**Kick-off: collaborative robot arm for areas with explosive gas**

We sell to paint shops, solvent fillers and battery plants through dealers, who install and service the machines. They keep asking for an arm that works beside people without a fence where gas may be present. We'll build a six-axis collaborative arm with a pressurised shell, 300 a year.

**Work**
- Reach 1300 mm from the shoulder axis to the wrist centre, with 8 kg at the tool flange.
- Speed: at least 90°/s on the first two axes, 130°/s on the next two, 160°/s on the last two.
- Base rotation, forearm roll and tool roll: at least 300° each way.
- Repeatability ±0.05 mm.
- Average draw 350 W.
- Two fitters carry it in, so 50 kg at most.

**Surroundings**
- Floor-mounted indoors and hosed down: IP66. No cables outside, where they snag and collect paint.
- Pressurised to IEC 60079-2. Before power comes on, at least ten changes of the air inside, proved, within 40 minutes.
- It stops on contact with a person, and holds its load when power fails.

**Interfaces**
- Stand: flat plate, six M8 threads on a 180 mm circle, and two 6 mm dowels on that circle, midway between threads.
- Tool: ISO 9409-1-50-4-M6, with 24 V at 1 A and a few signals beside it.
- Our existing cabinet: 48 V DC, 1 kW; a data bus; purge air at 25 mbar through a 6 mm hose; a differential pressure switch with two 4 mm hoses.

**Service and cost**
- Dealers must be able to change gears, bearings, seals and brakes without scrapping a motor or a structural part.
- Parts and assembly: 14,000 dollars an arm, so that a dealer can sell it near 35,000. Tooling has to pay back at 300 a year.

Processes and suppliers are open.

**Design reasoning**

**What the shoulder has to hold**

The worst case is the arm stretched out level. The flange stands 175 mm beyond the wrist centre, so 8 kg asks 8 × 9.81 × 1.475 = 116 N m of the shoulder. My mass estimate for the arm itself adds about 160 N m, which makes 276. A payload centred 100 mm in front of the flange brings it to 284. Everything outboard of the shoulder therefore has to be light, and J2 sets the largest drive.

With the load there, the elbow needs about 130 N m and J5 about 25 N m. Three sizes of drive cover this, each used twice: 280, 140 and 51 N m rated, with peaks of 459, 204 and 70. The 140 N m size can't hold J2. J1 carries no gravity torque, but it has to swing the same inertia and its bearing takes the whole overturning moment, so it gets J2's drive.

**Two joints in one casting**

I could build six single joints and link them with tubes. That means six housings, six covers and six drive boards, all sealed. Instead, each of three L-shaped housings holds two drive trains at right angles, with one two-axis drive board behind a slanted cover. This halves the housings and boards, and J3/J4 and J5/J6 cross at points.

The upper arm sits beside the shoulder and elbow modules, 580 mm between axes. The forearm starts on the elbow's centre line, curves out and ends beside the wrist, 720 mm on. All three modules thus share one centre plane, and the payload has no sideways offset from J1.

Motor drives in the cabinet would be easier to cool, but 18 phase wires and all the encoder leads would have to pass J1. With drives in the modules, a harness with 48 V, bus, control wires and earth goes through a 17 mm bore, or 13 mm at the wrist.

**One drive train, three sizes**

The bores and the repeatability point to strain wave gears, which are open through the middle and have practically no backlash. Planetary gears cost less, but their backlash at 1.5 m shows at the tool. At J2 a frameless 3.6 N m motor and a 120:1 gear, which reduces by 121 with its output on the rigid ring, give 3.6 × 121 × 0.65 = 283 N m after losses. At 100°/s the motor turns at about 2000 rpm.

The 6061 motor case carries gear, stator, front bearing and shaft seal in one turned piece, so they share an axis. The shaft is 42CrMo4, hardened and ground, with the bearing journals and the wave generator's seat ground in one setting. A stainless tube turns with the output, keeps the cables off the shaft and brings the joint's own angle back to a second encoder ring. One reader board sees both rings. Their tracks are set by peeling laminated shims, which takes fitting time but avoids tight tolerances over a long stack.

J1 to J4 share one set of shaft bearings, shaft seals, encoder rings and reader board.

A spring-applied brake sits on each motor shaft. It should hold half as much again as the load, which takes 1.5 × 284 / 121 = 3.52 N m at J2 and 1.5 × 130 / 101 = 1.93 N m at the elbow. Brakes of 3.6 and 2 N m hold 436 and 202 N m at the joint; 3 and 1.5 N m would hold only 363 and 152. The elbow has no room for longer brakes, so stiffer springs and stronger coils give the torque. That adds some 20 g to each elbow brake, or 0.2 N m at J2. All six coils draw 1.5 A at 48 V, which is 72 W; how warm they get in the closed shell is to be tested.

Torque passes each joint by friction. At J2, twelve M6 screws at 12 kN on a 72 mm circle carry 12 × 12,000 × 0.15 × 0.036 = 778 N m, against a 459 peak. The gear's twelve M5 output screws carry less: 12 × 9,000 × 0.1 × 0.05 = 540 N m. A bare M6 head would press on the cast web with about 270 MPa, more than A356 stands, so a laser-cut S355 ring lies under all twelve.

For contact sensing I weigh torque sensors in each joint against motor current. Six sensors would take a large bite out of the cost target. Current it is, with a shunt in each phase. Gear friction blurs it, so the contact force needs tests.

**Castings, covers and 300 a year**

Base, three housings and both links are A356 sand castings. Six pressure dies wouldn't pay back at this volume, and milling hollow links from solid wastes most of the block. Walls are 8 mm in the base, 6, 5 and 4 mm in the housings, 6 mm in the upper arm and 4.5 mm in the forearm. Only joints, seats and openings are machined. Cast skin strays, so the gasket grooves stay 3 mm inside it and the covers lie 0.8 mm back from it.

The covers are moulded PC-ABS; an antistatic plastic that withstands paint solvents isn't in the model yet and has to be chosen. Their slanted rim with its locating tongue would be slow to machine, and simple two-plate tools make it. Caps, tool end and tool flange are turned from 6061. The base plate is laser-cut.

The base stands on a 200 mm ring. At J2's peak, the most loaded of its six M8 screws sees 4 × 459 / (6 × 0.18) = 1.7 kN, which is little against a class 8.8 screw's preload of about 16 kN.

**Keeping water out and air in**

Each turning seam has a 0.5 mm gap, closed by a face seal in a chromed ring. Behind it a fluoroelastomer lip seal holds the purge air. A nitrile seal keeps gear grease from motor and brake. Each cover's rim lies on its housing, and a tongue on it squeezes a foam gasket from 3 to 2.2 mm, so the groove's depth sets that squeeze. Caps and base plate have O-rings.

Purge air enters at the base, runs through every joint and leaves at the tool end. Measuring flow at the inlet would count a leak as purge, so I measure it at the outlet, across a 4.5 mm orifice. At 4 mbar the air passes at 26 m/s, and 0.6 × 26 × 15.9 mm² is about 15 l/min. A 2 mm tube brings the pressure behind the orifice back to the cabinet's switch. A leak or a blocked valve then shows as too little.

A sealed shell can't have a fan drawing outside air. Each drive board therefore sits on an aluminium spreader screwed to ledges in the housing, and the castings shed the heat.

**Harness, assembly and service**

J1, J4 and J6 each have a loose turn of cable round the axis: in the base, under the forearm's heel cap and over the tool board. These are meant to take up a full turn each way. The harness is tied to a snap-in guard over the link screws at J2 to J5. Each harness is tested with its plugs on and fed through the tubes one plug after the other.

Drive trains are built on the bench and screwed into the housings; then the drive boards go in. The arm goes together from the base outward. Link screws are reached through the openings under the tool flange, the caps and the base plate; these and the covers close last. In the drive trains, only stators, magnets and seam rings are bonded. What wears comes off by screws, retaining rings and light presses.

**Check against the brief**

- Reach: met, 580 + 720 = 1300 mm.
- Payload: to be tested. At the flange J2 needs about 276 of its 280 N m by my mass estimate, and one more kilogram at the elbow would use that up. This is the tightest point. With the load centred 100 mm out at full reach, J2 sits a percent or so over its continuous rating. It accelerates there on peak torque, but to hold that load the parts beyond J2 must get lighter, or its motor and gear stronger.
- Mass: met as drawn, 45 kg against 50; the hand releases come on top.
- Speed: drives are rated for 100, 150 and 180°/s; to be tested under load.
- Turning range: J1, J4 and J6 allow 360° each way. There are no hard stops, so software limits protect the cables. Whether the loose turns take that, and for how long, is to be tested.
- Repeatability, IP66, average draw and stopping on contact: to be tested.
- Purge: 15 l/min for 30 minutes is 450 l, some 40 changes by estimate, against ten. But valve and orifice take 14 of the 25 mbar, and a 6 mm hose with a 4 mm bore loses some 20 a metre at this flow, so a smaller orifice must be sized before release. The purge is then to be tested, as is compliance with IEC 60079-2. Arm connector and tool socket still need types certified for gas.
- Holding without power: met at rest by my mass estimate, with 436 against 284 N m at J2, 202 against about 130 at the elbow and 50 against about 25 at J5. How far a loaded arm sinks when power fails at full speed is to be tested. Freeing a person without power is missed: the brakes have no hand lever, so it depends on a 48 V battery, which the cabinet must have. If the purge has failed too, that power could ignite gas in the shell, so every brake needs a spring-return hand release worked from outside the closed shell. Held open, it lets a loaded joint sink, so the arm must be propped first. Its sealing, cost and mass have to be worked out: 0.3 kg more at the wrist would use up the 4 N m that J2 has left.
- Cables: met, none outside between the base's connectors and the tool socket.
- Stand and tool face: met, with six 9 mm and two 6 mm holes on 180 mm, and a flange to ISO 9409-1-50-4-M6.
- Tool supply: designed for 24 V, 1.5 A. Its resettable fuse holds only about 1 A in a 60 °C shell, so there's no reserve when hot; an electronic limiter has to replace it and be tested. Four pins remain for signals.
- Cabinet: bus and hoses fit. Drives, control and brakes may draw 21 + 1.5 + 1.5 = 24 A, or 1.15 kW, so the drives' limit must come down. Whether it can switch the three separately is to be asked.
- Service: met. At J1 the seam ring stands higher than the gear's flange, so a rib in the ring backs the face seal. The gear is 142 mm across and passes the rib's 142.2 mm bore; at 141 mm the bonded ring would have to be broken loose first. J1's face seal is therefore 1 mm wider than J2's.
- Cost: not costed; parts, assembly and tooling have to be priced. Sand castings, shared drive parts, three two-axis boards and sensing by current serve it.

The hand releases aren't in the model that follows, and I won't release it until they are.

design.py (build123d, millimetres) builds the pieces and their assembly, and ends with product, the parts list, where each made piece names the folder of its shop programs. Its other words: bodies: what moves as one, the first standing still; joins: how the copies of a body hold; joints: a tree, each at 0 in the pose drawn; couples: gears, screws, belts and cables; cables: drawn only; order: each copy with the way it comes from, and how far; show: about six seconds of the product at work; stands: false if it is held, hung or bolted down; mounted: what a wall, door or bench holds; yearly: how many are made in a year; spec: the ratings, loads, sizes and flows of such a product; drives: what moves each axis; tools: tool points with their payload; unit: two parts of one bought reducer or screw. Part 1 of 4:

FILE: design.py
"""Six-axis collaborative arm with a pressurised shell: three double-joint modules, upper arm and curved forearm."""
from functools import cache
from math import cos, hypot, pi, radians, sin, tan

from build123d import *


# ---------------------------------------------------------------- axes
SHOULDER_HEIGHT = 302  # floor to J2
UPPER_ARM = 580  # J2 to J3
FOREARM = 720  # J3 to the wrist centre
TOOL_LENGTH = 175  # wrist centre to the flange face
POSE = (-15, -50, 104, -4, 77, 160)  # J1 to J6, from the arm standing straight up
LIMITS = (360, 135, 153, 360, 180, 360)
SEAM_GAP = 0.5  # between a seam ring and the link that turns against it
FACE_SEAL = (1.5, 2)  # width and depth of the rebate for the lip that closes this gap
FIT = 0.05  # what a turned spigot is smaller than its H7 bore
SEAT_FIT = 0.1  # the same in the milled seat of a casting
BOND = 0.05  # what a bonded shaft is smaller than its bore
CENTRE = 0.02  # the same for the H6 spigots that keep gear, motor and cable tube on one axis
SNUG, FLOAT = 0.01, 0.03  # what the seats of the fixed and of a floating bearing are larger than its outer ring
PRESS = 0.01  # what a ground journal or a dowel is larger than its bore
TIGHT = 0.04  # the same for a turned seat
DOWEL_PLAY = 0.1  # in the piece that a dowel only clocks
LEAD_IN = 0.5
SEAL_CONE = 25  # slope of the lead-ins that a lip seal is pushed over
EDGE = 0.3
STOCK = 4  # how far the cast bodies run on past their machined faces

# ISO metric screws: pitch, clearance hole, head and counterbore
PITCH = {2.5: 0.45, 3: 0.5, 4: 0.7, 5: 0.8, 6: 1}
CLEAR = {2.5: 2.9, 3: 3.4, 4: 4.5, 5: 5.5, 6: 6.6, 8: 9}
HEAD = {2.5: 4.5, 3: 5.5, 4: 7, 5: 8.5, 6: 10}
KEY = {2.5: 2, 3: 2.5, 4: 3, 5: 4, 6: 5}
COUNTERBORE = {3: 6.2, 4: 8, 5: 9.5, 8: 17}  # M8 with an ISO 7089 washer
COUNTERSINK, SUNK_HEAD = {2.5: 5.7, 3: 6.8}, {2.5: (5.6, 1.5), 3: (6.72, 2)}  # ISO 10642: countersink; head and key
GROOVES = {1.5: (2, 1.15), 1: (1.4, 0.75)}  # width and depth for a static O-ring's cord, which they squeeze by a quarter
CORD = 1.5
GROOVE_WIDTH, GROOVE_DEPTH = GROOVES[CORD]
RING_THICK, RING_WALL, RING_GROOVE = 0.8, 2, (0.9, 0.5)  # spiral retaining rings; width and depth of their grooves
BEARING_RING, RING_GRADES = 0.7, (0.65, 0.85, 0.05)  # the front bearing's two rings are picked to fill their gaps: nominal; thinnest, thickest and step


class Sizes:
    """A named set of sizes."""

    def __init__(self, **sizes):
        self.__dict__.update(sizes)


def polar(radius, angle):
    return radius * cos(radians(angle)), radius * sin(radians(angle))


# ---------------------------------------------------------------- drive trains
# Each is drawn along z, which points out of the module; z = 0 is the housing's end face and the leads lie on -x.
# Screws are (thread, length); seals and bearings are (bore, outside, width); wave springs are (bore, outside, sheet, working height).
# The shaft's seats for the wave generator and the brake disc are (diameter, flat). An encoder has rings (bore, outside) and its sensors at a radius.
# A cone is what a seal's lead-in takes off the diameter; the shaft's nose stands nose_over beyond its seal. The grease ring is (diameter, cord).
LARGE_SHAFT = Sizes(name="Large", bore=22.5, nose=26, nose_cone=2.5, nose_over=1.5, drive=(28, 13.1), brake_seat=(29.5, 13.7), tail=28, abutment=33.5, web=37, tube=20, tube_bore=17,
                    bearing=(30, 42, 7), bearing_name="6806", tail_bearing=(20, 25, 4), tail_name="ET2520", seal=(30, 40, 5), nose_seal=(26, 34, 4), spring=(35, 41.6, 0.5, 2), spring_free=4, preload=75,
                    motor_ring=(41, 56), output_ring=34.5, pole_pairs=(64, 32), sensors=(("iC-MU", 24.3), ("iC-MU150", 13.5)), reader=71, reader_bore=19, reader_flat=29.5, reader_posts=32, guard=2)
SMALL_SHAFT = Sizes(name="Small", bore=17, nose=20, nose_cone=2, nose_over=1, drive=(23, 10.6), brake_seat=(24.5, 11.2), tail=23, abutment=27.2, web=30, tube=15, tube_bore=13,
                    bearing=(25, 32, 4), bearing_name="6705", tail_bearing=(15, 20, 3.5), tail_name="ET2015", seal=(25, 32, 4), nose_seal=(20, 26, 4), spring=(28.2, 31.6, 0.3, 1.6), spring_free=3.2, preload=20,
                    motor_ring=(30.5, 43.5), output_ring=29.5, pole_pairs=(32, 32), sensors=(("iC-MU200", 18.4), ("iC-MU", 11.2)), reader=61, reader_bore=15, reader_flat=22.5, reader_posts=27, guard=7)
SHIM = 0.5  # steel seat of a wave spring
BOLTS = 12  # in the gear's flange and in its output
BRAKE_ANGLES, HOLDING_ANGLES = (30, 100, 150, 210, 270, 330), (75, 195, 285)  # uneven, so that rear plate, brake and gear fit one way only
HOLDING_SCREW = (2.5, 8)  # keeps the gear on its motor case until the housing's screws go in
PILOT, HUB = 3, 3  # heights of the motor case's spigot in the gear, and of the hub on it
DIAPHRAGM = (0.3, 0.7)  # the flexspline's brim: its gap over the spigot, and its thickness
CAM_RECESS = 2.5  # for the wave generator's retaining ring
SPIGOT = 2  # depth of the output flange's spigot in the gear
STEP = 1.5  # height of the rear plate's two spigots
PEEL = 1  # the laminated shim behind each encoder ring, in the middle of its range of 0.2 to 1.8; the rings have as much room to move
RING_HUB = 4  # length of the motor encoder ring's hub
RING_THREAD = (0.5, 4)  # pitch and length of the threads for both encoder rings
RING_SLEEVE, RING_LIP = 1.4, (0.6, 1.8)  # the output encoder ring: wall of its sleeve and shim; levels of its key lip behind the tracks
TUBE_COLLAR = 1.2
READER_LIFT = 10
READER_SOCKET = (3, 14.5)
READER_GAP = 1.3  # track to board, set to 0.05 by the shims; the sensor chip takes 0.9 of it
BOARD = 1.6


class Train(Sizes):
    """One size of drive train; the levels along its axis follow from the lengths of its parts."""

    def __init__(self, **sizes):
        super().__init__(**sizes)
        width = self.shaft.bearing[2]
        self.gear_seat = self.case_flange + self.gear_flange
        self.gear_face = self.case_flange + self.gear_length
        self.link_face = self.gear_face + self.flange_height
        self.web_top = self.link_face + self.web
        self.cam_top = self.gear_face - SPIGOT - 0.5
        self.cam_hub = self.cam_top - CAM_RECESS
        self.head_top = self.web_top + self.clamp_ring + self.link_screw[0]
        self.link_pilot = self.body_top - self.seal_at  # a link is centred on the output flange before its seal meets the gear
        self.nose = self.gear_face - SPIGOT + self.shaft.nose_seal[2]
        self.nose_end = self.nose + self.shaft.nose_over
        self.tube_seat = self.nose_end + 0.8
        self.hat = self.case_flange + PILOT + DIAPHRAGM[0]
        self.hub_top = self.case_flange + PILOT + HUB
        self.bearing_top = self.hub_top - self.shaft.seal[2] - 1.5
        self.bearing_end = self.bearing_top - width
        self.floor = self.bearing_end - HUB
        self.stack_top = self.floor - 1 - self.winding
        self.stack_end = self.stack_top - self.stack
        self.plate_top = self.stack_end - self.winding - 1.5
        self.case_end = self.plate_top - STEP
        self.plate_end = self.plate_top - width - self.shaft.spring[3] - SHIM
        self.brake_end = self.plate_end - self.brake_length
        self.shaft_end = self.brake_end - PEEL - RING_HUB
        self.tail_bearing = self.shaft_end + RING_HUB
        self.reader = self.brake_end - READER_LIFT
        self.track = self.reader + READER_GAP
        self.tube_end = self.track + RING_LIP[1] + PEEL
        self.case_circle = (self.stator + self.case) / 2


SIZE_32 = Train(name="Shoulder", shaft=LARGE_SHAFT, frame=32, ratio=120, rated=280, peak=459, speed=100,
                gear=142, gear_circle=132, gear_screw=(5, 25), gear_flange=9, gear_length=42, gear_body=120, body_top=32, body_cone=5.5, race=105, flexspline=80, cam=16, pilot=100, gear_grams=(1250, 1300, 390),
                output=112, output_circle=100, output_screw=(5, 16), flange=116, flange_height=14, flange_ring=84, grease_ring=(88.5, CORD),
                link_circle=72, link_bolts=12, link_screw=(6, 20), link_dowel=(5, 14), clamp_ring=3, web=8, web_bore=40, seal=(120, 136, 8), seal_at=21,
                mouth=120, mouth_depth=21, dowel=(4, 12), case=113, case_flange=4, case_spigot=8,
                stator=100, stator_bore=74, stack=22, winding=6, slots=18, rotor_bore=40, motor=(3.6, 22), motor_grams=(610, 240, 430), lead_radius=43, lead_hole=8, lead_slot=4, lead=2.8,
                brake=92, brake_flange=4, brake_length=18, brake_disc=68, brake_pilot=50, brake_screw=(3, 20), brake_torque=3.6, brake_grams=(720, 70))
SIZE_25 = Train(name="Elbow", shaft=LARGE_SHAFT, frame=25, ratio=100, rated=140, peak=204, speed=150,
                gear=110, gear_circle=102, gear_screw=(4, 20), gear_flange=8, gear_length=34, gear_body=90, body_top=26, body_cone=4.5, race=79, flexspline=61, cam=13, pilot=76, gear_grams=(580, 560, 170),
                output=84, output_circle=76, output_screw=(4, 12), flange=88, flange_height=11, flange_ring=59, grease_ring=(67.5, CORD),
                link_circle=48, link_bolts=12, link_screw=(5, 16), link_dowel=(4, 12), clamp_ring=2, web=7, web_bore=34, seal=(90, 104, 7), seal_at=17,
                mouth=93, mouth_depth=17, dowel=(3, 10), case=91, case_flange=3, case_spigot=7,
                stator=80, stator_bore=58, stack=22, winding=5, slots=18, rotor_bore=36, motor=(2.1, 16), motor_grams=(420, 130, 230), lead_radius=34, lead_hole=7, lead_slot=3, lead=2.4,
                brake=76, brake_flange=4, brake_length=16, brake_disc=54, brake_pilot=50, brake_screw=(3, 20), brake_torque=2, brake_grams=(420, 45))
SIZE_17 = Train(name="Wrist", shaft=SMALL_SHAFT, frame=17, ratio=100, rated=51, peak=70, speed=180,
                gear=80, gear_circle=74, gear_screw=(3, 16), gear_flange=6, gear_length=25, gear_body=65, body_top=22.5, body_cone=4, race=57, flexspline=42, cam=9, pilot=54, gear_grams=(290, 220, 60),
                output=60, output_circle=53, output_screw=(3, 10), flange=62, flange_height=8, flange_ring=42.5, grease_ring=(46.5, 1),
                link_circle=34, link_bolts=8, link_screw=(4, 12), link_dowel=(3, 10), clamp_ring=2, web=5, web_bore=22, seal=(65, 75, 6), seal_at=13.5,
                mouth=67, mouth_depth=14, dowel=(3, 10), case=65, case_flange=3, case_spigot=6,
                stator=56, stator_bore=40, stack=17, winding=4, slots=12, rotor_bore=29, motor=(0.75, 5), motor_grams=(160, 42, 65), lead_radius=25, lead_hole=4.5, lead_slot=2.5, lead=1.6,
                brake=65, brake_flange=12, brake_length=12, brake_disc=40, brake_pilot=40, brake_screw=(2.5, 20), brake_torque=0.5, brake_grams=(210, 18))

# ---------------------------------------------------------------- modules
# The origin is where a module's two axes cross; its barrel lies along x and its neck along +z.
# Radii: rim at the barrel's face, belly at its fullest, tail at the cover's back. The cover's seam starts at x = tip and leans by slant.
# Drive boards are seen from the cover; the barrel's and the neck's joint each have their sockets there: for the harness, then motor and encoder
GASKET, GASKET_SQUEEZED = 3, 2.2  # closed-cell foam
SEAL_GROOVE, TONGUE = 2.5, (2.2, 1.2)  # width of the gasket's groove in the housing; width and height of the cover's tongue in it
SEAL_INSET = (4.3, 5.4)  # from the outside to the groove's middle, at the cover's tip and at the neck, where the groove leans outward; the land of 3 is twice what the cast skin strays
SEAL_DEPTH = GASKET_SQUEEZED + TONGUE[1]
SEAL_RIM = (1.5, 6.5)  # the rim: its land inside the groove, which is milled on both sides, and its depth
RIM_STOCK, OPENING_DEPTH = 2, SEAL_RIM[1] + 1.5  # what is milled out of the cored opening, and how deep, so that no fin stays on a thick rim
COVER_WALL, COVER_STEP = 3, 0.8  # the cover lies so far inside the cast skin, which keeps its rim thin
LIMITER = (COVER_WALL + 0.2, 1)  # the sleeve under each cover screw: its length under the flange, and the flange
SPREADER, SPACER = 3, 3
LEDGE_LENGTH, TIP_BOSS, TIP_SPOT = 13, 16, 10  # the large cover has a third standoff, tip_post long, on a spot-faced boss near its tip
TIED = {"Large": 10.3, "Medium": 7.3, "Small": 4.5}  # what clips and ties hold: harness, wrist harness and tool lead
CLIP, CLIP_GRIP = 3, 7  # from the heat spreader's edge to the harness in its clip, and how far the clip reaches over the spreader
# Sockets: length, width, height, and where the latch stands that keys the plug; those as long as wide are round. A plug is two walls smaller than its socket
SOCKETS = {"Harness": (14, 14, 12, 0), "Small harness": (9, 9, 8, 0), "Control": (9, 6.5, 8, -1.5), "Tool lead": (9, 6.5, 8, 1.5),
           "Motor": (19, 10, 12, 0), "Small motor": (11, 6.5, 8, 0), "Signal": (10, 4.5, 7, 2.5)}
SIGNAL_PLUG = SOCKETS["Signal"][:3]
SOCKET_WALL, LATCH = 0.75, (2.5, 1.2)  # the latch: its width, and how far it stands off the plug
# A cover screw has a bonded seal (bore, outside, height) on a sleeve (outside, flange)
SHOULDER = Sizes(name="Shoulder", train=SIZE_32, face=83, rim=77, belly=82, back=104, tail=67, neck=74.5, neck_face=174, flare=91, tip=2, slant=32, wall=6, ring=(154, 12),
                 screw=(4, 12), screw_seal=(4.5, 7, 1), sleeve=(6, 7.5), clips=("Large", "Large"), ledge=-34, post_y=55, post=(4, 40), tip_post=75,
                 drive=70, drive_top=62, drive_notch=56, drive_bore=18, drive_screws=(54, 32), pad=(32, 18, 29),
                 sockets=({"Harness": (-24, -26), "Control": (-40, -26), "Motor": (-26, -44), "Signal": (24, -24)}, {"Harness": (2, 33), "Control": (-15, 34), "Motor": (30, 46), "Signal": (-30, 48)}))
ELBOW = Sizes(name="Elbow", train=SIZE_25, face=75, rim=59.5, belly=64.5, back=70, tail=54.5, neck=58.5, neck_face=126, flare=65, tip=6, slant=31, wall=5, ring=(119, 12),
              screw=(4, 12), screw_seal=(4.5, 7, 1), sleeve=(6, 7.5), clips=("Large", "Medium"), ledge=-18, post_y=42, post=(4, 35), tip_post=0,
              drive=53, drive_top=41, drive_notch=33, drive_bore=18, drive_screws=(43, 22), pad=(24, 16, 23),
              sockets=({"Harness": (-21, -22.5), "Control": (-35.5, -29), "Motor": (-21, -36), "Signal": (20, -19)}, {"Small harness": (-6, 16.5), "Control": (6, 16.5), "Motor": (25, 29), "Signal": (-22, 33)}))
WRIST = Sizes(name="Wrist", train=SIZE_17, face=62, rim=44, belly=47, back=54, tail=38, neck=43.5, neck_face=99, flare=50, tip=4, slant=33, wall=4, ring=(88, 8),
              screw=(3, 10), screw_seal=(3.1, 6.4, 1), sleeve=(5, 7), clips=("Medium", "Small"), ledge=-14, post_y=26.5, post=(3, 25), tip_post=0,
              drive=37, drive_top=31, drive_notch=27, drive_bore=14, drive_screws=(28, 15), pad=(12.5, 11, 14),
              sockets=({"Small harness": (-16, -15.5), "Control": (-21.5, 9), "Small motor": (-15.5, -24.5), "Signal": (14, -12)}, {"Tool lead": (0, 13), "Small motor": (16, 24.5), "Signal": (-16, 23)}))
MODULES = (SHOULDER, ELBOW, WRIST)
BLEND_ANGLE = 76  # how far round the barrel the neck's blend reaches

# ---------------------------------------------------------------- links
# A link runs along z with its outer side on +x. Each drum has a radius at its seam and at its cap's seat; the cap's top is at x = top.
# Round a gear the skirt is 4.5 thick or more, so that the face seal's lip runs 3.4 inside the cast edge. The harness leaves a drum at the angle `way`, into a lane so far over the web.
CAP_SKIN, CAP_SIDE, CAP_PLATE = 3.5, 3, 10
CAP_SCREW = (3, 8)
J2_DRUM = Sizes(module=SHOULDER, z=0, seam=77, shoulder=72, seat=180, top=194, cap=136, cap_screws=52, opening=88, relief=138, way=0, lane=12)
J3_DRUM = Sizes(module=ELBOW, z=UPPER_ARM, seam=60, shoulder=52, seat=158, top=172, cap=97, cap_screws=37.5, opening=63, relief=100, way=180, lane=11)
J5_DRUM = Sizes(module=WRIST, z=FOREARM, seam=45, shoulder=42, seat=120, top=131, cap=81, cap_screws=27.5, opening=43, relief=0, way=135, lane=6.5)
J5_POCKET = (18, 4.5)  # width and depth of the harness's way under the cap's seat, between two screws
GUARD, GUARD_WALL, GUARD_PLAY, GUARD_DRAFT = 2, 1.5, 0.2, 0.7  # the cable guard: its disc on the link screws' heads, and its four legs in the web
GUARD_WINDOW = 3  # over each leg, for the steel that forms its barb
GUARD_CATCH, CATCH_BORE = 0.5, (1.6, 2.5)  # how far its barbs reach behind the web; what their counterbore is wider than the cable way, and its depth
TIE, TIE_BRIDGE, TIE_SLOT = (2.5, 1), 2.4, 3  # a cable tie's width and thickness; the guard's bridge that it goes round, and the slot on each side
SPOT_FACE = 1.5  # depth of the machined seat for the link screws
# Sections: z, inner x, outer x, half width, its taper toward the outer side, corner radius, crown angles of the faces and of the flanks
UPPER_ARM_ROWS = ((4, 97, 178.5, 75, 2.3, 4, 2, 3), (70, 97, 179.5, 69.5, 2.5, 9, 4, 4), (160, 98, 180, 61, 3, 17, 8, 6), (300, 97, 180, 53.5, 3, 20, 11, 8),
                  (450, 92, 176, 52, 3, 19, 11, 8), (520, 89, 169, 53, 3, 13, 8, 6), (577, 89, 156.5, 54.3, 2.8, 5, 3, 4))
UPPER_ARM_WALL = 6
FOOT = 60  # radius of the forearm at the J4 seam
FOREARM_ROWS = ((138.5, -FOOT, FOOT, FOOT, 0, FOOT - 0.5, 30, 30), (165, -59, 74, 59, 0, 43, 30, 28), (205, -56, 94, 55, 1, 22, 26, 22), (260, -30, 108, 49, 2, 11, 20, 14), (330, 10, 117, 43, 3, 8, 16, 10),
                (420, 35, 123, 39, 3, 8, 15, 9), (560, 50, 124, 36.5, 2, 8, 15, 9), (650, 55, 121, 38.5, 1.5, 8, 12, 7), (717, 57, 118.5, 41.5, 0.4, 4, 4, 4))
FOREARM_WALL = 4.5
HEEL_HEIGHT, HEEL_SLOPE = 210, 15
SCOOP = ((52, 75), (70, 460, 800), 73)  # the forearm's inner face: x and radius behind the heel; x, z and radius of its knee; x at the wrist
SCOOP_CROWN, SCOOP_EDGE = 6, 5
HEEL_CAP, HEEL_CAP_THICK, HEEL_OPENING, HEEL_SCREWS = 84, 4, 63, 37.5

# ---------------------------------------------------------------- base
BASE_D, BASE_SKIRT, BASE_WAIST, BASE_TOP_D, BASE_WALL = 200, 52, (172, 75), 152, 8
BASE_RING = (150, 20)
BASE_RIB, BASE_RIB_HEIGHTS = (142.2, 143.6), (1.2, 2)  # the face seal is stretched onto it: its bore, which passes the gear, and outside; over and under the groove's floor
BASE_SEAL = 143  # bore of this face seal
BASE_GROOVE = (BASE_RIB[1], BASE_RIB[1] + 2 * FACE_SEAL[0])  # for the face seal
BASE_RELIEF = 144
J1_FACE = SHOULDER_HEIGHT - SHOULDER.neck_face
BASE_HEIGHT = J1_FACE - BASE_RING[1] - SEAM_GAP
BASE_BOLTS, BASE_CIRCLE, BASE_FOOT, RECESS = 6, 180, 13, 19
BASE_DOWEL, BASE_DOWEL_ANGLES = (6, 8), (30, 210)
BASE_OPENING, PLATE_D, PLATE_THICK, PLATE_CIRCLE, PLATE_BOLTS, PLATE_SEAT = 124, 150, 3, 138, 8, 3.3
PANEL, PANEL_WALL = 94, 8  # flat at the back for connector and air
INLET, INLET_THREAD = (-10, 31), (25, 1.5)
AIR_PORT, AIR_THREAD = (18, 21), (9.73, 0.907)  # G1/8, for the purge air
SENSE_PORTS, SENSE_THREAD = ((18, 36), (18, 48)), (5, 4)  # for the pressure in the shell, and for that behind the exhaust valve's orifice
BARB_END = 13  # from a fitting's shoulder to the tip of its barb for the sense tube
EARTH_AT, EARTH_SCREW, EARTH_WASHER, EARTH_CRANK = (0, 24.5), (4, 8), (4.3, 8, 0.5), 6  # inside the J1 flange's O-ring

# ---------------------------------------------------------------- tool end, from the J6 face
TOOL_D, TOOL_ROOM, TOOL_SPLIT, TOOL_SPIGOT = 88, 60, 63, 4.5
TOOL_LINE = (31, 0.6, 0.4)  # level, width and depth of the fine groove round the tool end
TOOL_HOLLOW, TOOL_DOME = (50, 3), (40, 7.5)  # diameter and depth of the steps in the flange's spigot, over the leads' slack
TOOL_FACE = TOOL_LENGTH - WRIST.neck_face
ISO_BOSS, ISO_RECESS, ISO_CIRCLE, ISO_THREAD, ISO_PIN = (63, 6), (31.5, 6), 50, (6, 9), (6, 7)  # ISO 9409-1-50-4-M6
TOOL_SCREWS, TOOL_SCREW, TOOL_SCREW_ANGLE = 34, (4, 12), 20
TOOL_DOWEL_ANGLE = 245
TOOL_PORTS, TOOL_PORT_Z, TOOL_PORT_FLAT, TOOL_PORT_THREAD = (48, 82), 52, 43, (12, 1)  # tool socket and exhaust valve, on the far side; the socket's plug passes the thread's core
PORT_SPOT, PORT_STUD = 18, 9
ORIFICE, ORIFICE_TAP = 4.5, 3.6  # in the exhaust valve: the bore that the purge is measured across, and how far beside it the sense tube's barb stands
TOOL_BOARD, TOOL_BOARD_BORE, TOOL_POSTS, TOOL_POST_ANGLE, TOOL_LIFT = 57, 14, 25, 5, 6
TOOL_BOARD_FLAT = 21.5  # in front of the ports
TOOL_SOCKETS = {"Signal": (-17, 10, -90), "Tool lead": (12.5, 6, -90)}  # x, y and heading of the sockets for the arm's lead and the tool socket's
TOOL_TIE, TOOL_TIE_LEVEL, TIE_MOUNT = (-17, -5), 3.3, (8, 6)  # holds the arm's lead in front of its plug

UP = (Align.CENTER, Align.CENTER, Align.MIN)
DOWN = (Align.CENTER, Align.CENTER, Align.MAX)


# ================================================================ features
def chamfered(points):
    """A turned outline as (diameter, z); a third value chamfers that corner."""
    out = []
    for k, (d, z, *size) in enumerate(points):
        for other in (points[k - 1], points[(k + 1) % len(points)]) if size else ():
            part = size[0] / hypot((other[0] - d) / 2, other[1] - z)
            out.append((d + (other[0] - d) * part, z + (other[1] - z) * part))
        if not size:
            out.append((d, z))
    return out


def profile(points):
    """The half section of a turned piece, to revolve about z."""
    return Face(Wire.make_polygon([(d / 2, 0, z) for d, z in chamfered(points)]))


def band(inner, outer, low, high, edge=0):
    """The half section of a plain ring."""
    return profile([(d, z, edge) if edge else (d, z) for d, z in ((inner, low), (outer, low), (outer, high), (inner, high))])


def circle(diameter, count, start=0):
    """The places of a hole circle."""
    return [polar(diameter / 2, start + 360 * k / count) for k in range(count)]


def on(places, z):
    return Locations(*[(x, y, z) for x, y in places])


def drill(diameter, depth, mode=Mode.SUBTRACT):
    Cylinder(diameter / 2, depth, align=DOWN, mode=mode)


def drilled_depth(thread, depth):
    """Depth of the core hole under a blind thread."""
    return depth + 2.5 * PITCH[thread]


def tap(thread, depth, mode=Mode.SUBTRACT):
    drill(thread, depth, mode)
    drill(thread - PITCH[thread], drilled_depth(thread, depth), mode)


def ream(diameter, depth):
    """A blind dowel hole, drilled on a little under the reamer."""
    drill(diameter, depth)
    drill(diameter - 0.2, depth + 0.6)


def face_groove(diameter, z, cord=CORD):
    """An O-ring groove in a face that looks up."""
    width, depth = GROOVES[cord]
    return band(diameter - width, diameter + width, z - depth, z)


def seal_cone(diameter, less, top):
    """The lead-in for a lip seal, from its foot to its tip."""
    return [(diameter, top - less / 2 / tan(radians(SEAL_CONE))), (diameter - less, top)]


def shaft_groove(diameter, z):
    """An O-ring groove round a spigot."""
    return band(diameter - 2 * GROOVE_DEPTH, diameter + 1, z - GROOVE_WIDTH / 2, z + GROOVE_WIDTH / 2)


def along_x(x, z=0):
    """The frame of a joint whose axis lies along x."""
    return Plane((x, 0, z), x_dir=(0, 0, 1), z_dir=(1, 0, 0))


def flat_bore(seat, low, high):
    """Cuts a bore with one flat, for a drive seat of the rotor shaft."""
    diameter, flat = seat
    with BuildPart() as bore:
        with Locations((0, 0, low)):
            Cylinder(diameter / 2, high - low, align=UP)
        split(bisect_by=Plane.YZ.offset(flat), keep=Keep.BOTTOM)
        for z, into in ((low, 1), (high, -1)):
            revolve(profile([(0, z), (diameter + 2 * EDGE, z), (diameter, z + into * EDGE), (0, z + into * EDGE)]), Axis.Z)
    add(bore.part, mode=Mode.SUBTRACT)


def ring_groove(diameter, low, inside=False):
    """The groove of a retaining ring, round a shaft or in a bore."""
    width, depth = RING_GROOVE
    return band(diameter - 1, diameter + 2 * depth, low, low + width) if inside else band(diameter - 2 * depth, diameter + 1, low, low + width)


def sunk_hole(thread, depth):
    hole = CLEAR[thread]
    drill(hole, depth)
    Cone(hole / 2, COUNTERSINK[thread] / 2, (COUNTERSINK[thread] - hole) / 2, align=DOWN, mode=Mode.SUBTRACT)


def dowel_mouth(diameter):
    return diameter + DOWEL_PLAY + 2 * EDGE


def dowel_hole(diameter, low, high):
    """The hole that a dowel enters from below, with its lead-in."""
    hole = diameter + DOWEL_PLAY
    return profile([(0, low), (dowel_mouth(diameter), low), (hole, low + EDGE), (hole, high), (0, high)])


def dowel_holes(places, *sizes, mode=Mode.SUBTRACT):
    with on(places, 0):
        add(Solid.revolve(dowel_hole(*sizes), 360, Axis.Z), mode=mode)


def lead_notch(t, low, high):
    """The way of the motor's leads, open to the rim, so that they are laid in with their plug on."""
    with Locations((-t.lead_radius, 0, high)):
        drill(t.lead_hole, high - low)
        Box(t.case, t.lead_slot, high - low, align=(Align.MAX, Align.CENTER, Align.MAX), mode=Mode.SUBTRACT)


# Hole patterns and thread depths that two pieces share
def gear_holes(t):
    return circle(t.gear_circle, BOLTS)


def gear_dowel(t):
    return [polar(t.gear_circle / 2, 180 / BOLTS)]


def output_holes(t):
    return circle(t.output_circle, BOLTS, 180 / BOLTS)


def link_holes(t):
    return circle(t.link_circle, t.link_bolts, 180 / t.link_bolts)


def link_dowel(t):
    return [(t.link_circle / 2, 0)]


def brake_holes(t):
    return [polar(t.case_circle / 2, angle) for angle in BRAKE_ANGLES]


def holding_holes(t):
    return [polar(t.gear_circle / 2, angle) for angle in HOLDING_ANGLES]


def reader_holes(shaft):
    return circle(2 * shaft.reader_posts, 4, 45)


def case_ring(t):
    """Diameter of the O-rings on the motor case: round its spigot, and under the gear."""
    return t.mouth - GROOVE_DEPTH


def gear_dowel_depth(t):
    """It stands out so little that the motor case's spigot enters first."""
    return t.dowel[1] - t.case_flange - 1.5


def gear_thread(t):
    return t.gear_screw[1] - t.gear_seat + 1.5


def brake_thread(t):
    return t.brake_screw[1] - t.brake_flange - (t.case_end - t.plate_end) + 1


def link_thread(t):
    return t.link_screw[1] - t.web - t.clamp_ring + 1.6 * PITCH[t.link_screw[0]]


def dowel_depth(t):
    """How deep a link dowel stands in its blind hole."""
    return 0.6 * t.link_dowel[1]


def output_seat(t):
    return t.link_face - t.output_screw[0] - 0.4


CAP_THREAD = CAP_SCREW[1] - PLATE_THICK + 1


# ================================================================ drive train: made pieces
def case_outline(t):
    shaft, top, pilot = t.shaft, t.hub_top, t.case_flange + PILOT
    hub, seat = shaft.bearing[1] + 6, shaft.bearing[1] + SNUG
    outside = [(hub, top, EDGE), (hub, pilot), (t.pilot - CENTRE, pilot, LEAD_IN), (t.pilot - CENTRE, t.case_flange), (t.gear - BOND, t.case_flange, EDGE), (t.gear - BOND, 0, EDGE), (t.mouth - SEAT_FIT, 0),
               (t.mouth - SEAT_FIT, -t.case_spigot, LEAD_IN), (t.case, -t.case_spigot), (t.case, t.case_end, EDGE)]
    inside = [(t.stator, t.case_end, EDGE), (t.stator, t.stack_top), (t.stator - 3, t.stack_top), (t.stator - 3, t.floor), (seat, t.floor, EDGE), (seat, t.bearing_top),
              (shaft.web, t.bearing_top), (shaft.web, top - shaft.seal[2]), (shaft.seal[1], top - shaft.seal[2]), (shaft.seal[1], top, EDGE)]
    return outside + inside


def case_groove(t):
    """Diameter and lower wall of the groove behind the front bearing."""
    return t.shaft.bearing[1], t.bearing_end - BEARING_RING


def motor_case(t):
    """Front plate and sleeve in one: it carries the gear, the shaft seal, the stator, and the front bearing, which takes the gear's thrust both ways between shoulders and retaining rings."""
    with BuildPart() as case:
        revolve(profile(case_outline(t)), Axis.Z)
        revolve(shaft_groove(t.mouth, -t.case_spigot / 2), Axis.Z, mode=Mode.SUBTRACT)
        revolve(face_groove(case_ring(t), t.case_flange), Axis.Z, mode=Mode.SUBTRACT)
        revolve(ring_groove(*case_groove(t), inside=True), Axis.Z, mode=Mode.SUBTRACT)
        with on(gear_holes(t), t.case_flange):
            drill(CLEAR[t.gear_screw[0]], t.case_flange)
        dowel_holes(gear_dowel(t), t.dowel[0], 0, t.case_flange)
        with Locations(*[Location((x, y, 0), (180, 0, 0)) for x, y in holding_holes(t)]):
            sunk_hole(HOLDING_SCREW[0], t.case_flange)
        with Locations(*[Location((x, y, t.case_end), (180, 0, 0)) for x, y in brake_holes(t)]):
            tap(t.brake_screw[0], brake_thread(t))
    return case.part


def rear_plate_outline(t):
    bearing, end = t.shaft.bearing[1] + FLOAT, t.plate_end - STEP
    return [(t.stator - CENTRE, t.plate_top, LEAD_IN), (t.stator - CENTRE, t.case_end), (t.case, t.case_end, EDGE), (t.case, t.plate_end, EDGE), (t.brake_pilot - FIT, t.plate_end),
            (t.brake_pilot - FIT, end, LEAD_IN), (t.shaft.bearing[0] + 2, end), (t.shaft.bearing[0] + 2, t.plate_end), (bearing, t.plate_end), (bearing, t.plate_top, LEAD_IN)]


def rear_plate(t):
    """Closes the motor, holds the floating bearing with its wave spring, and centres the brake."""
    with BuildPart() as plate:
        revolve(profile(rear_plate_outline(t)), Axis.Z)
        with on(brake_holes(t), t.plate_top):
            drill(CLEAR[t.brake_screw[0]], t.plate_top - t.plate_end)
        lead_notch(t, t.plate_end, t.plate_top)
    return plate.part


def shaft_outline(t):
    """Journals and the wave generator's seat are ground in one setting and pressed, so the cam runs within 0.015 of the gear's axis; the tail has a fine thread for the encoder ring."""
    s = t.shaft
    track, journal, nose, drive, disc, tail = s.bearing[0] - FLOAT, s.bearing[0] + PRESS, s.nose - BOND, s.drive[0] + PRESS, s.brake_seat[0] - FIT, s.tail - CENTRE
    seat, collar, socket_top = t.rotor_bore - BOND, t.rotor_bore + 3, t.tail_bearing + s.tail_bearing[2] + PEEL + 0.5
    cam_end, rear_end, disc_end, journal_top = t.cam_top - t.cam, t.plate_top - s.bearing[2] - LEAD_IN, t.brake_end, t.bearing_top + RING_GROOVE[0] / 2
    outside = [*seal_cone(nose, s.nose_cone, t.nose_end)[::-1], (nose, t.cam_top), (drive, t.cam_top, EDGE), (drive, cam_end), (track, cam_end, EDGE), (track, journal_top), (journal, journal_top), (journal, t.bearing_end),
               (s.abutment, t.bearing_end), (s.abutment, t.stack_top + 2), (collar, t.stack_top + 2, EDGE), (collar, t.stack_top), (seat, t.stack_top), (seat, t.stack_end, EDGE), (s.abutment, t.stack_end),
               (s.abutment, t.plate_top), (journal, t.plate_top), (journal, rear_end + LEAD_IN), (disc, rear_end), (disc, disc_end), (tail, disc_end), (tail, t.shaft_end, EDGE)]
    return outside + [(s.tail_bearing[1] + FLOAT, t.shaft_end, EDGE), (s.tail_bearing[1] + FLOAT, socket_top), (s.bore, socket_top), (s.bore, t.nose_end)]


def shaft_grooves(t):
    """Diameter and lower wall of the grooves in front of the bearing and of the wave generator."""
    return (t.shaft.bearing[0], t.bearing_top + BEARING_RING - RING_GROOVE[0]), (t.shaft.drive[0], t.cam_hub)


def shaft_flats(t):
    """The flats that drive the wave generator and the brake disc: x, low and high."""
    s = t.shaft
    return (s.drive[1] - CENTRE, t.cam_top - t.cam, t.cam_top), (s.brake_seat[1] - FIT, t.shaft_end, t.plate_top - s.bearing[2] - LEAD_IN)


def rotor_shaft(t):
    with BuildPart() as shaft:
        revolve(profile(shaft_outline(t)), Axis.Z)
        for groove in shaft_grooves(t):
            revolve(ring_groove(*groove), Axis.Z, mode=Mode.SUBTRACT)
        for flat, low, high in shaft_flats(t):
            with Locations((flat, 0, low)):
                Box(5, t.rotor_bore, high - low, align=(Align.MIN, Align.CENTER, Align.MIN), mode=Mode.SUBTRACT)
    return shaft.part


def flange_outline(t):
    s, low, spigot = t.shaft, t.gear_face - SPIGOT, t.flexspline + 2 - CENTRE
    return [(t.flange - SEAT_FIT, t.link_face, LEAD_IN), (t.flange - SEAT_FIT, t.gear_face, EDGE), (spigot, t.gear_face), (spigot, low, LEAD_IN),
            (s.nose_seal[1], low, EDGE), (s.nose_seal[1], t.nose), (s.nose + 2, t.nose), (s.nose + 2, t.tube_seat), (s.tube + 1.5, t.tube_seat), (s.tube + 1.5, t.link_face - TUBE_COLLAR),
            (s.tube + 3.5, t.link_face - TUBE_COLLAR), (s.tube + 3.5, t.link_face, EDGE)]


def grease_groove(t):
    """Depth of the groove in the output flange's gear side."""
    return GROOVES[t.grease_ring[1]][1]


def output_flange(t):
    """Screwed to the gear's output; it carries the link and the cable tube. An O-ring between spigot and screws shuts the grease room, and keeps the friction face dry."""
    with BuildPart() as flange:
        revolve(profile(flange_outline(t)), Axis.Z)
        revolve(face_groove(t.flange_ring, t.link_face), Axis.Z, mode=Mode.SUBTRACT)
        revolve(face_groove(t.grease_ring[0], t.gear_face + grease_groove(t), t.grease_ring[1]), Axis.Z, mode=Mode.SUBTRACT)
        with on(output_holes(t), t.link_face):
            drill(CLEAR[t.output_screw[0]], t.flange_height)
            drill(COUNTERBORE[t.output_screw[0]], t.link_face - output_seat(t))
        with on(link_holes(t), t.link_face):
            tap(t.link_screw[0], link_thread(t))
        with on(link_dowel(t), t.link_face):
            ream(t.link_dowel[0], dowel_depth(t))
    return flange.part


def tube_outline(t):
    """Collar, seat in the output flange, shank, and the tail with its bearing seat and a fine thread for the encoder ring."""
    s, shoulder = t.shaft, t.tail_bearing + t.shaft.tail_bearing[2]
    seat, tail = s.tube + 1.5 + TIGHT, s.tube - CENTRE
    return [(s.tube + 3, t.link_face - 0.1), (s.tube + 3, t.link_face - TUBE_COLLAR), (seat, t.link_face - TUBE_COLLAR), (seat, t.tube_seat), (s.tube + 1, t.nose_end), (s.tube + 1, shoulder), (tail, shoulder),
            (tail, t.tube_end, EDGE), (s.tube_bore, t.tube_end, EDGE), (s.tube_bore, t.link_face - 0.1, LEAD_IN)]


def cable_tube(t):
    """Turns with the output: it keeps the cables off the rotor shaft and brings the joint's angle back to the reader."""
    with BuildPart() as tube:
        revolve(profile(tube_outline(t)), Axis.Z)
    return tube.part


def ring_outline(t, size):
    """With a rebate for the face seal."""
    rebate, floor = t.gear + 2 * FACE_SEAL[0], size[1] - FACE_SEAL[1]
    return [(size[0], size[1], EDGE), (size[0], 0, EDGE), (t.gear, 0, LEAD_IN), (t.gear, floor), (rebate, floor), (rebate, size[1])]


def base_ring_outline():
    """The gear's flange ends short of this ring's face seal, so a rib backs the seal."""
    *shell, (gear, floor), (rebate, _), mouth = ring_outline(SIZE_32, BASE_RING)
    bore, (over, under) = BASE_RIB[0], BASE_RIB_HEIGHTS
    return [*shell, (gear, floor - under), (bore, floor - under + LEAD_IN), (bore, floor + over), (rebate, floor + over), mouth]


def seam_ring(t, size):
    with BuildPart() as ring:
        revolve(profile(ring_outline(t, size)), Axis.Z)
    return ring.part


def clamp_ring_sizes(t):
    """Bore and outside."""
    return [t.link_circle + side * (HEAD[t.link_screw[0]] + 0.5) for side in (-1, 1)]


def clamp_ring(t):
    """One steel washer for all link screws, which spreads their preload over the link's web."""
    with BuildPart() as ring:
        revolve(band(*clamp_ring_sizes(t), 0, t.clamp_ring), Axis.Z)
        with on(link_holes(t), t.clamp_ring):
            drill(CLEAR[t.link_screw[0]], t.clamp_ring)
    return ring.part


def tie_seats(t):
    """The guard's bridges, between two screw heads, with x along the harness: one leads it straight out, and the one that J4 uses leads it round."""
    out = Pos((t.link_circle - HEAD[t.link_screw[0]]) / 2, 0, t.head_top + GUARD)
    round_axis = Pos(1.5 - t.link_circle / 2, 0, t.head_top + GUARD) * Rot(0, 0, -90)
    return [out, round_axis] if t is SIZE_25 else [out]


def guard_barb(t):
    """Root and crest of the barbs, as (diameter, z)."""
    catch = t.link_face + CATCH_BORE[1] - GUARD_PLAY
    return (t.web_bore - GUARD_PLAY, catch), (t.web_bore + 2 * GUARD_CATCH, catch)


def guard_leg(t, z, outside=0):
    """A point on the legs' outer face, or so far outside it; they lean outward toward their tips."""
    root, catch = guard_barb(t)[0]
    return root + 2 * outside - 2 * (z - catch) * tan(radians(GUARD_DRAFT)), z


def guard_sectors(t, outline):
    """Four drafted slices of a ring, between the ties."""
    with BuildPart() as sectors:
        for angle in (45, 135):
            with BuildSketch(Plane.XZ.rotated((0, 0, angle))), Locations((0, t.head_top + GUARD)):
                Trapezoid(t.web_bore / 5, t.head_top + GUARD - t.link_face, 90 - GUARD_DRAFT, rotation=180, align=(Align.CENTER, Align.MIN))
            extrude(amount=t.web_bore, both=True)
        revolve(profile(outline), Axis.Z, mode=Mode.INTERSECT)
    return sectors.part


def guard_windows(t):
    (root, crest), top = guard_barb(t), t.head_top + GUARD
    return guard_sectors(t, [guard_leg(t, top), guard_leg(t, top, GUARD_WINDOW + 0.5), guard_leg(t, crest[1], GUARD_WINDOW - 0.5), crest, root])


def cable_guard(t):
    """Turns with the link: it covers the link screws' heads, and the harness is tied to it. Two ribs between the heads key it; for service its legs are pressed in through the windows."""
    (root, crest), tip = guard_barb(t), t.link_face + 0.3
    between, half_pitch = polar(t.link_circle / 2, 180 / t.link_bolts)
    with BuildPart() as guard:
        revolve(band(t.web_bore - 4 * GUARD_WALL, clamp_ring_sizes(t)[1], t.head_top, t.head_top + GUARD), Axis.Z)
        fillet(guard.edges().filter_by(GeomType.CIRCLE).group_by(Axis.Z)[-1], GUARD / 2)
        add(guard_sectors(t, [guard_leg(t, t.head_top, -GUARD_WALL), guard_leg(t, t.head_top), root, crest, (crest[0], crest[1] - 0.5), (root[0] - 0.2, tip), guard_leg(t, tip, -GUARD_WALL)]))
        add(guard_windows(t), mode=Mode.SUBTRACT)
        with BuildSketch(Plane.XY.offset(t.head_top)), Locations(*circle(2 * between, 2, 90)):
            SlotOverall(2 * half_pitch - HEAD[t.link_screw[0]] - GUARD_PLAY, GUARD_WALL)
        extrude(amount=1 - t.link_screw[0], taper=GUARD_DRAFT)
        with Locations(*tie_seats(t)), GridLocations(0, TIE_BRIDGE + TIE_SLOT, 1, 2):
            Box(TIE[0] + 0.5, TIE_SLOT, GUARD, align=DOWN, mode=Mode.SUBTRACT)
    return guard.part


def reader_board(shaft):
    """Reads both encoder rings from its upper side."""
    with BuildPart() as board:
        with BuildSketch():
            Circle(shaft.reader / 2)
            split(bisect_by=Plane.YZ.offset(-shaft.reader_flat))
            Circle(shaft.reader_bore / 2, mode=Mode.SUBTRACT)
            with Locations(*reader_holes(shaft)):
                Circle(2.7 / 2, mode=Mode.SUBTRACT)
        extrude(amount=BOARD)
    return board.part


# ================================================================ drive train: bought parts
def gear_flexspline(t):
    """The fixed part of the gear: hat-shaped flexspline, open right through, and the outer ring of the crossed roller bearing, ground with a lead-in for the link's seal."""
    base, hat, brim, roll = t.case_flange, t.hat, t.hat + DIAPHRAGM[1], (t.gear_seat + t.body_top) / 2
    with BuildPart() as gear:
        revolve(profile([(t.pilot, base, EDGE), (t.gear - BOND, base, EDGE), (t.gear - BOND, t.gear_seat, EDGE), (t.gear_body, t.gear_seat), *seal_cone(t.gear_body, t.body_cone, t.body_top), (t.race + 0.6, t.body_top),
                         (t.race + 0.6, roll + 2), (t.race + 4.6, roll), (t.race + 0.6, roll - 2), (t.race + 0.6, brim), (t.flexspline + 1.6, brim), (t.flexspline + 1.6, t.cam_top),
                         (t.flexspline, t.cam_top), (t.flexspline, hat), (t.pilot, hat)]), Axis.Z)
        with on(gear_holes(t), t.gear_seat):
            drill(CLEAR[t.gear_screw[0]], t.gear_flange)
        with on(holding_holes(t), t.gear_seat):
            drill(HOLDING_SCREW[0], t.gear_flange)
        dowel_holes(gear_dowel(t), t.dowel[0], base, t.gear_seat)
    return gear.part


def output_thread(t):
    return t.output_screw[1] - (output_seat(t) - t.gear_face) + 0.7


def gear_output(t):
    """Circular spline on the bearing's inner ring, with its row of rollers."""
    low, roll, step = t.hat + DIAPHRAGM[1] + 0.5, (t.gear_seat + t.body_top) / 2, t.body_top + 0.4
    with BuildPart() as ring:
        revolve(profile([(t.flexspline + 2, low), (t.race, low), (t.race, roll - 2), (t.race + 4, roll), (t.race, roll + 2), (t.race, step), (t.output, step),
                         (t.output, t.gear_face, EDGE), (t.flexspline + 2, t.gear_face, EDGE)]), Axis.Z)
        with on(output_holes(t), t.gear_face):
            drill(t.output_screw[0], output_thread(t))
    return ring.part


def wave_generator(t):
    """Elliptical cam in its thin ball bearing."""
    with BuildPart() as cam:
        with BuildSketch(Plane.XY.offset(t.cam_top - t.cam)):
            Ellipse(t.flexspline / 2 - 0.15, t.flexspline / 2 - 0.15 - t.flexspline / t.ratio)
        extrude(amount=t.cam)
        revolve(band(0.82 * t.flexspline, 0.9 * t.flexspline, t.cam_top - 1.5, t.cam_top), Axis.Z, mode=Mode.SUBTRACT)
        with Locations((0, 0, t.cam_top)):
            drill(t.shaft.drive[0] + 8, CAM_RECESS)
        flat_bore(t.shaft.drive, t.cam_top - t.cam, t.cam_hub)
    return cam.part

def stator(t):
    with BuildPart() as stack:
        revolve(band(t.stator_bore, t.stator - BOND, t.stack_end, t.stack_top, EDGE), Axis.Z)
        with Locations((0, 0, t.stack_end)), PolarLocations(t.stator_bore / 2, t.slots, 180 / t.slots):
            Box(2.4, 1.2, t.stack, align=UP, mode=Mode.SUBTRACT)
    return stack.part


def windings(t):
    with BuildPart() as coils:
        for low, crown in ((t.stack_top, t.stack_top + t.winding), (t.stack_end - t.winding, t.stack_end - t.winding)):
            revolve(band(t.stator_bore + 2.6, t.stator - 4.4, low, low + t.winding, 0.8), Axis.Z)
            with Locations((0, 0, crown)), PolarLocations((t.stator + t.stator_bore) / 4, t.slots, 180 / t.slots):
                Box(t.stator - t.stator_bore, 1, t.winding, mode=Mode.SUBTRACT)
    return coils.part


def magnet_rotor(t):
    with BuildPart() as rotor:
        revolve(band(t.rotor_bore, t.stator_bore - 1.2, t.stack_end, t.stack_top, EDGE), Axis.Z)
        with Locations((0, 0, t.stack_end)), PolarLocations(t.stator_bore / 2 - 0.6, t.slots + 2):
            Box(5, 0.6, t.stack, align=UP, mode=Mode.SUBTRACT)
    return rotor.part


def brake_body(t):
    """Coil, springs, armature and pressure plate round the friction disc."""
    hole, disc = t.shaft.brake_seat[0] + 7, t.plate_end - STEP - 1.5
    with BuildPart() as body:
        revolve(profile([(t.brake_pilot, t.plate_end, EDGE), (t.brake, t.plate_end), (t.brake, t.brake_end, EDGE), (hole, t.brake_end), (hole, disc - 3), (t.brake_disc + 2, disc - 3),
                         (t.brake_disc + 2, disc), (hole, disc), (hole, t.plate_end - STEP - 0.2), (t.brake_pilot, t.plate_end - STEP - 0.2)]), Axis.Z)
        if t.brake < t.case:
            revolve(band(t.brake - 1, t.case, t.plate_end - t.brake_flange, t.plate_end), Axis.Z)
        with on(brake_holes(t), t.plate_end):
            drill(CLEAR[t.brake_screw[0]], t.brake_flange)
        lead_notch(t, t.brake_end, t.plate_end)
        with on(reader_holes(t.shaft), t.brake_end + 7):
            drill(2.5, 7)
    return body.part


def brake_disc(t):
    disc = t.plate_end - STEP - 1.5
    with BuildPart() as rotor:
        revolve(band(0, t.shaft.brake_seat[0] + 5, t.brake_end + PEEL, t.plate_end - STEP - 0.5), Axis.Z)
        revolve(band(0, t.brake_disc, disc - 2.8, disc - 0.2), Axis.Z)
        flat_bore(t.shaft.brake_seat, t.brake_end + PEEL, t.plate_end - STEP - 0.5)
    return rotor.part


def bearing_ring(size, inner):
    """The outer ring carries the row of balls, which runs in the inner ring's groove."""
    bore, outside, width = size
    section, ball = 0.33 * (outside - bore), 0.28 * (outside - bore)
    with BuildPart() as ring:
        revolve(band(bore, bore + section, 0, width, EDGE) if inner else band(outside - section, outside, 0, width, EDGE), Axis.Z)
        with Locations((0, 0, width / 2)):
            Torus((bore + outside) / 4, ball / 2 + (0.02 if inner else 0), mode=Mode.SUBTRACT if inner else Mode.ADD)
        for low in () if inner else (EDGE, width - 2 * EDGE):  # shields
            revolve(band(bore + section + 0.4, outside - section / 2, low, low + EDGE), Axis.Z)
    return ring.part


def lip_seal(size):
    """Rotary shaft seal with its back on z = 0; the lip is drawn into the shaft and the jacket into its bore."""
    bore, outside, width = size[0], size[1] + 0.2, size[2]
    rib = (outside - bore) / 4
    with BuildPart() as seal:
        revolve(profile([(outside, 0, EDGE), (outside, width), (outside - rib, width), (outside - rib, 1.2), (bore + 1.8 * rib, 1.2), (bore + rib, width - 0.6), (bore + 0.4, width - 0.6),
                         (bore - 0.2, width - 1.2), (bore + 0.8, 0)]), Axis.Z)
    return seal.part


def wave_spring(shaft):
    """Its crests are drawn 0.2 into the bearing's outer ring."""
    bore, outside, thick, height = shaft.spring
    wave = (height + 0.2 - thick) / 2
    rims = [Edge.make_spline([(*polar(d / 2, a), wave + wave * cos(radians(3 * a))) for a in range(0, 360, 10)], periodic=True) for d in (bore, outside)]
    with BuildPart() as spring:
        extrude(Face.make_surface_from_curves(*rims), amount=thick, dir=(0, 0, 1))
    return spring.part


def plain_ring(bore, outside, height, edge=EDGE):
    with BuildPart() as ring:
        revolve(band(bore, outside, 0, height, edge), Axis.Z)
    return ring.part


def shim(shaft):
    return plain_ring(shaft.bearing[0], shaft.bearing[1] - 0.1, SHIM, 0)


def retaining_ring(diameter, thick, inside=False):
    """Its two turns are drawn as one."""
    root = diameter + 2 * RING_GROOVE[1] * (1 if inside else -1)
    return plain_ring(*sorted((root, root + 2 * RING_WALL * (-1 if inside else 1))), thick, 0)


def face_seal(diameter):
    """Sits in a seam ring's rebate, whose floor is z = 0; its lip is drawn into the link's face and keeps water off the gear and its screws."""
    bore, outside, body, lip = diameter + 0.1, diameter + 2 * FACE_SEAL[0] + 0.1, FACE_SEAL[1] - 0.8, FACE_SEAL[1] + SEAM_GAP + 0.15
    with BuildPart() as seal:
        revolve(profile([(bore, 0), (outside, 0), (outside, body), (bore + 1.4, body), (outside, lip), (outside - 0.8, lip), (bore, body)]), Axis.Z)
    return seal.part


def lead_bush(t):
    """A slit sleeve that leads the motor's wires through rear plate and brake and past the encoder ring; its collar is shut in under the windings."""
    bore, shank, seat, collar, end = t.lead_hole - 0.5, t.lead_hole - 0.1, t.lead_hole + 3 * PRESS, t.lead_hole + 1.2, t.brake_end - t.shaft.guard
    with BuildPart() as bush:
        revolve(profile([(bore, end), (shank, end), (shank, t.plate_end), (seat, t.plate_end + 1), (seat, t.plate_top), (collar, t.plate_top), (collar, t.plate_top + 1.3), (bore, t.plate_top + 1.3)]), Axis.Z)
        Box(collar, 0.2, -2 * end, align=(Align.MAX, Align.CENTER, Align.CENTER), mode=Mode.SUBTRACT)
    return bush.part


def edge_clip(bundle):
    """Grips the heat spreader's edge, which lies along x, and ties the harness beside it; the tie stays a wide loop until the plug is through, and is drawn tight."""
    with BuildPart() as clip:
        with Locations((0, -CLIP_GRIP, -1)):
            Box(5.6, CLIP_GRIP + 2, SPREADER + 2, align=(Align.CENTER, Align.MIN, Align.MIN))
        Box(6, CLIP_GRIP, SPREADER, align=(Align.CENTER, Align.MAX, Align.MIN), mode=Mode.SUBTRACT)
        with BuildSketch(), Locations((0, CLIP + bundle / 2)):
            Circle(bundle / 2 + 1.2)
            Circle(bundle / 2, mode=Mode.SUBTRACT)
        extrude(amount=3.6)
    return clip.part


def tie_mount():
    """Stands on z = 0 and ties a lead that runs along y."""
    bundle = TIED["Small"]
    with BuildPart() as mount:
        Box(*TIE_MOUNT, 1, align=UP)
        with Locations((0, 0, TOOL_TIE_LEVEL)):
            Cylinder(bundle / 2 + 0.7, 2.5, rotation=(90, 0, 0))
            Cylinder(bundle / 2, TIE_MOUNT[1], rotation=(90, 0, 0), mode=Mode.SUBTRACT)
    return mount.part


def cable_tie(bundle):
    """Drawn tight round a guard's bridge, whose top is z = 0, and a harness that runs along x."""
    width, thick = TIE
    with BuildPart() as tie:
        with BuildSketch(Plane.YZ):
            with BuildSketch(mode=Mode.PRIVATE) as held:
                with BuildLine():
                    corner, round_bundle = (TIE_BRIDGE / 2, -GUARD), CenterArc((0, bundle / 2), bundle / 2, 0, 360, mode=Mode.PRIVATE)
                    side = PointArcTangentLine(corner, round_bundle, Side.RIGHT)
                    mirror(side, Plane.YZ)
                    ThreePointArc(side @ 1, (0, bundle), (-(side @ 1).X, (side @ 1).Y))
                    Line(corner, (-TIE_BRIDGE / 2, -GUARD))
                make_face()
            offset(held.sketch, thick, mode=Mode.ADD)
            add(held.sketch, mode=Mode.SUBTRACT)
        extrude(amount=width / 2, both=True)
        with Locations((0, bundle / 2 + thick / 2, bundle / 2)):
            Box(width + 2, 3.5, 4, align=(Align.CENTER, Align.MIN, Align.CENTER))
    return tie.part


def motor_ring(t):
    """Dished encoder ring, screwed onto the shaft's tail against its shim; its tracks are the face at z = 0, and a hook spanner takes it by the rim."""
    s, hub = t.shaft, t.shaft_end - t.track
    bore, outside = s.motor_ring
    with BuildPart() as ring:
        revolve(profile([(bore, 0), (outside, 0), (outside, hub + RING_HUB), (s.tail, hub + RING_HUB), (s.tail, hub), (bore, hub)]), Axis.Z)
        with PolarLocations(0, 2), Locations(along_x(outside / 2, hub + RING_HUB / 2)):
            drill(2.5, 3)
    return ring.part


def output_ring(t):
    """Screwed onto the cable tube, where it clamps its shim and the tail bearing. Its tracks are the unbroken face at z = 0; a key takes it by two slots in the sunk lip inside them."""
    s, thick, top = t.shaft, t.shaft_end - PEEL - t.track, t.tail_bearing - PEEL - t.track
    (low, high), sleeve, bore = RING_LIP, s.tube + 2 * RING_SLEEVE, s.tube_bore + 0.2
    with BuildPart() as ring:
        revolve(profile([(s.tube, 0), (s.output_ring, 0), (s.output_ring, thick), (sleeve, thick), (sleeve, top), (s.tube, top), (s.tube, high), (bore, high, EDGE), (bore, low, EDGE), (s.tube, low)]), Axis.Z)
        Box(s.tube - 0.4, 2, high, align=UP, mode=Mode.SUBTRACT)
    return ring.part


def ring_shims(shaft):
    """Bore and outside of the shims behind the motor's and the output's encoder ring."""
    return {"motor": (shaft.tail, shaft.tail + 4), "output": (shaft.tube, shaft.tube + 2 * RING_SLEEVE)}


def cover_sleeve(m):
    """Compression limiter; z = 0 stands on the standoff. It takes the screw's whole force, and its flange holds the cover's floor and seats the bonded seal."""
    (length, thick), (outside, flange), bore = LIMITER, m.sleeve, CLEAR[m.screw[0]]
    with BuildPart() as sleeve:
        revolve(profile([(bore, 0), (outside, 0, 0.2), (outside, length), (flange, length), (flange, length + thick), (bore, length + thick)]), Axis.Z)
    return sleeve.part


def o_ring(diameter, cord=CORD):
    with BuildPart() as ring:
        Torus(diameter / 2, cord / 2)
    return ring.part


def cap_screw(thread, length):
    """ISO 4762."""
    with BuildPart() as screw:
        revolve(profile([(0, thread), (HEAD[thread], thread, thread / 10), (HEAD[thread], 0), (thread, 0), (thread, -length, 0.12 * thread), (0, -length)]), Axis.Z)
        with BuildSketch(Plane.XY.offset(thread)):
            RegularPolygon(KEY[thread] / 2, 6, major_radius=False)
        extrude(amount=-0.55 * thread, mode=Mode.SUBTRACT)
    return screw.part


def countersunk_screw(thread, length):
    """ISO 10642."""
    head, key = SUNK_HEAD[thread]
    with BuildPart() as screw:
        revolve(profile([(0, 0), (head, 0), (thread, (thread - head) / 2), (thread, -length, thread / 10), (0, -length)]), Axis.Z)
        with BuildSketch():
            RegularPolygon(key / 2, 6, major_radius=False)
        extrude(amount=-0.44 * thread, mode=Mode.SUBTRACT)
    return screw.part


def dowel(diameter, length):
    with BuildPart() as pin:
        revolve(profile([(0, 0), (diameter + PRESS, 0, diameter / 10), (diameter + PRESS, length, diameter / 10), (0, length)]), Axis.Z)
    return pin.part


STANDOFF = {2.5: (5, 6, 5), 3: (5.5, 8, 6), 4: (7, 10, 8)}  # across flats, stud, thread depth


def standoff(thread, length):
    flats, stud, depth = STANDOFF[thread]
    with BuildPart() as post:
        with BuildSketch():
            RegularPolygon(flats / 2, 6, major_radius=False, rotation=30)
        extrude(amount=length)
        Cylinder(thread / 2, stud, align=DOWN)
        with Locations((0, 0, length)):
            drill(thread, min(depth, length - 1))
    return post.part


def connector_outline(kind, less=0):
    length, width, *_ = SOCKETS[kind]
    with BuildSketch() as outline:
        Circle((length - less) / 2) if length == width else Rectangle(length - less, width - less)
    return outline.sketch


def socket(kind):
    """Board socket with a way for its own plug's latch in one wall."""
    _, width, height, key = SOCKETS[kind]
    with BuildPart() as body:
        extrude(connector_outline(kind), amount=0.7 * height)
        extrude(Pos(0, 0, 0.25 * height) * connector_outline(kind, 2 * SOCKET_WALL - 0.1), amount=height, mode=Mode.SUBTRACT)
        with Locations((key, width / 2, 0.25 * height)):
            Box(LATCH[0] + 0.1, 3, height, align=UP, mode=Mode.SUBTRACT)
    return body.part


def plug(kind):
    """Its latch is a sprung arm on one side. Only a signal plug has a grip; the others are slim, and those of the harnesses pass the cable tubes."""
    _, width, height, key = SOCKETS[kind]
    side = width / 2 - SOCKET_WALL
    with BuildPart() as body:
        extrude(Pos(0, 0, 0.25 * height) * connector_outline(kind, 2 * SOCKET_WALL), amount=0.75 * height)
        if kind == "Signal":
            extrude(Pos(0, 0, 0.7 * height) * connector_outline(kind), amount=0.3 * height)
        with Locations((key, side + LATCH[1], 0.25 * height)):
            Box(LATCH[0], LATCH[1] + 0.5, 0.2 * height, align=(Align.CENTER, Align.MAX, Align.MIN))
            Box(LATCH[0], LATCH[1] / 2, 0.7 * height, align=(Align.CENTER, Align.MAX, Align.MIN))
    return body.part


# ================================================================ modules
def barrel_radius(m, x):
    return m.belly - (m.belly - m.rim) * (x / m.face) ** 2 if x > 0 else m.belly - (m.belly - m.tail) * (x / m.back) ** 2


def seam_plane(m):
    """The slanted face that the cover lies on; its z points into the cover."""
    return Plane((m.tip, 0, -m.belly), x_dir=(0, -1, 0), z_dir=(-cos(radians(m.slant)), 0, -sin(radians(m.slant))))


def joint_planes(m):
    """The frames of the barrel's and the neck's drive train."""
    return along_x(m.face), Plane.XY.offset(m.neck_face)
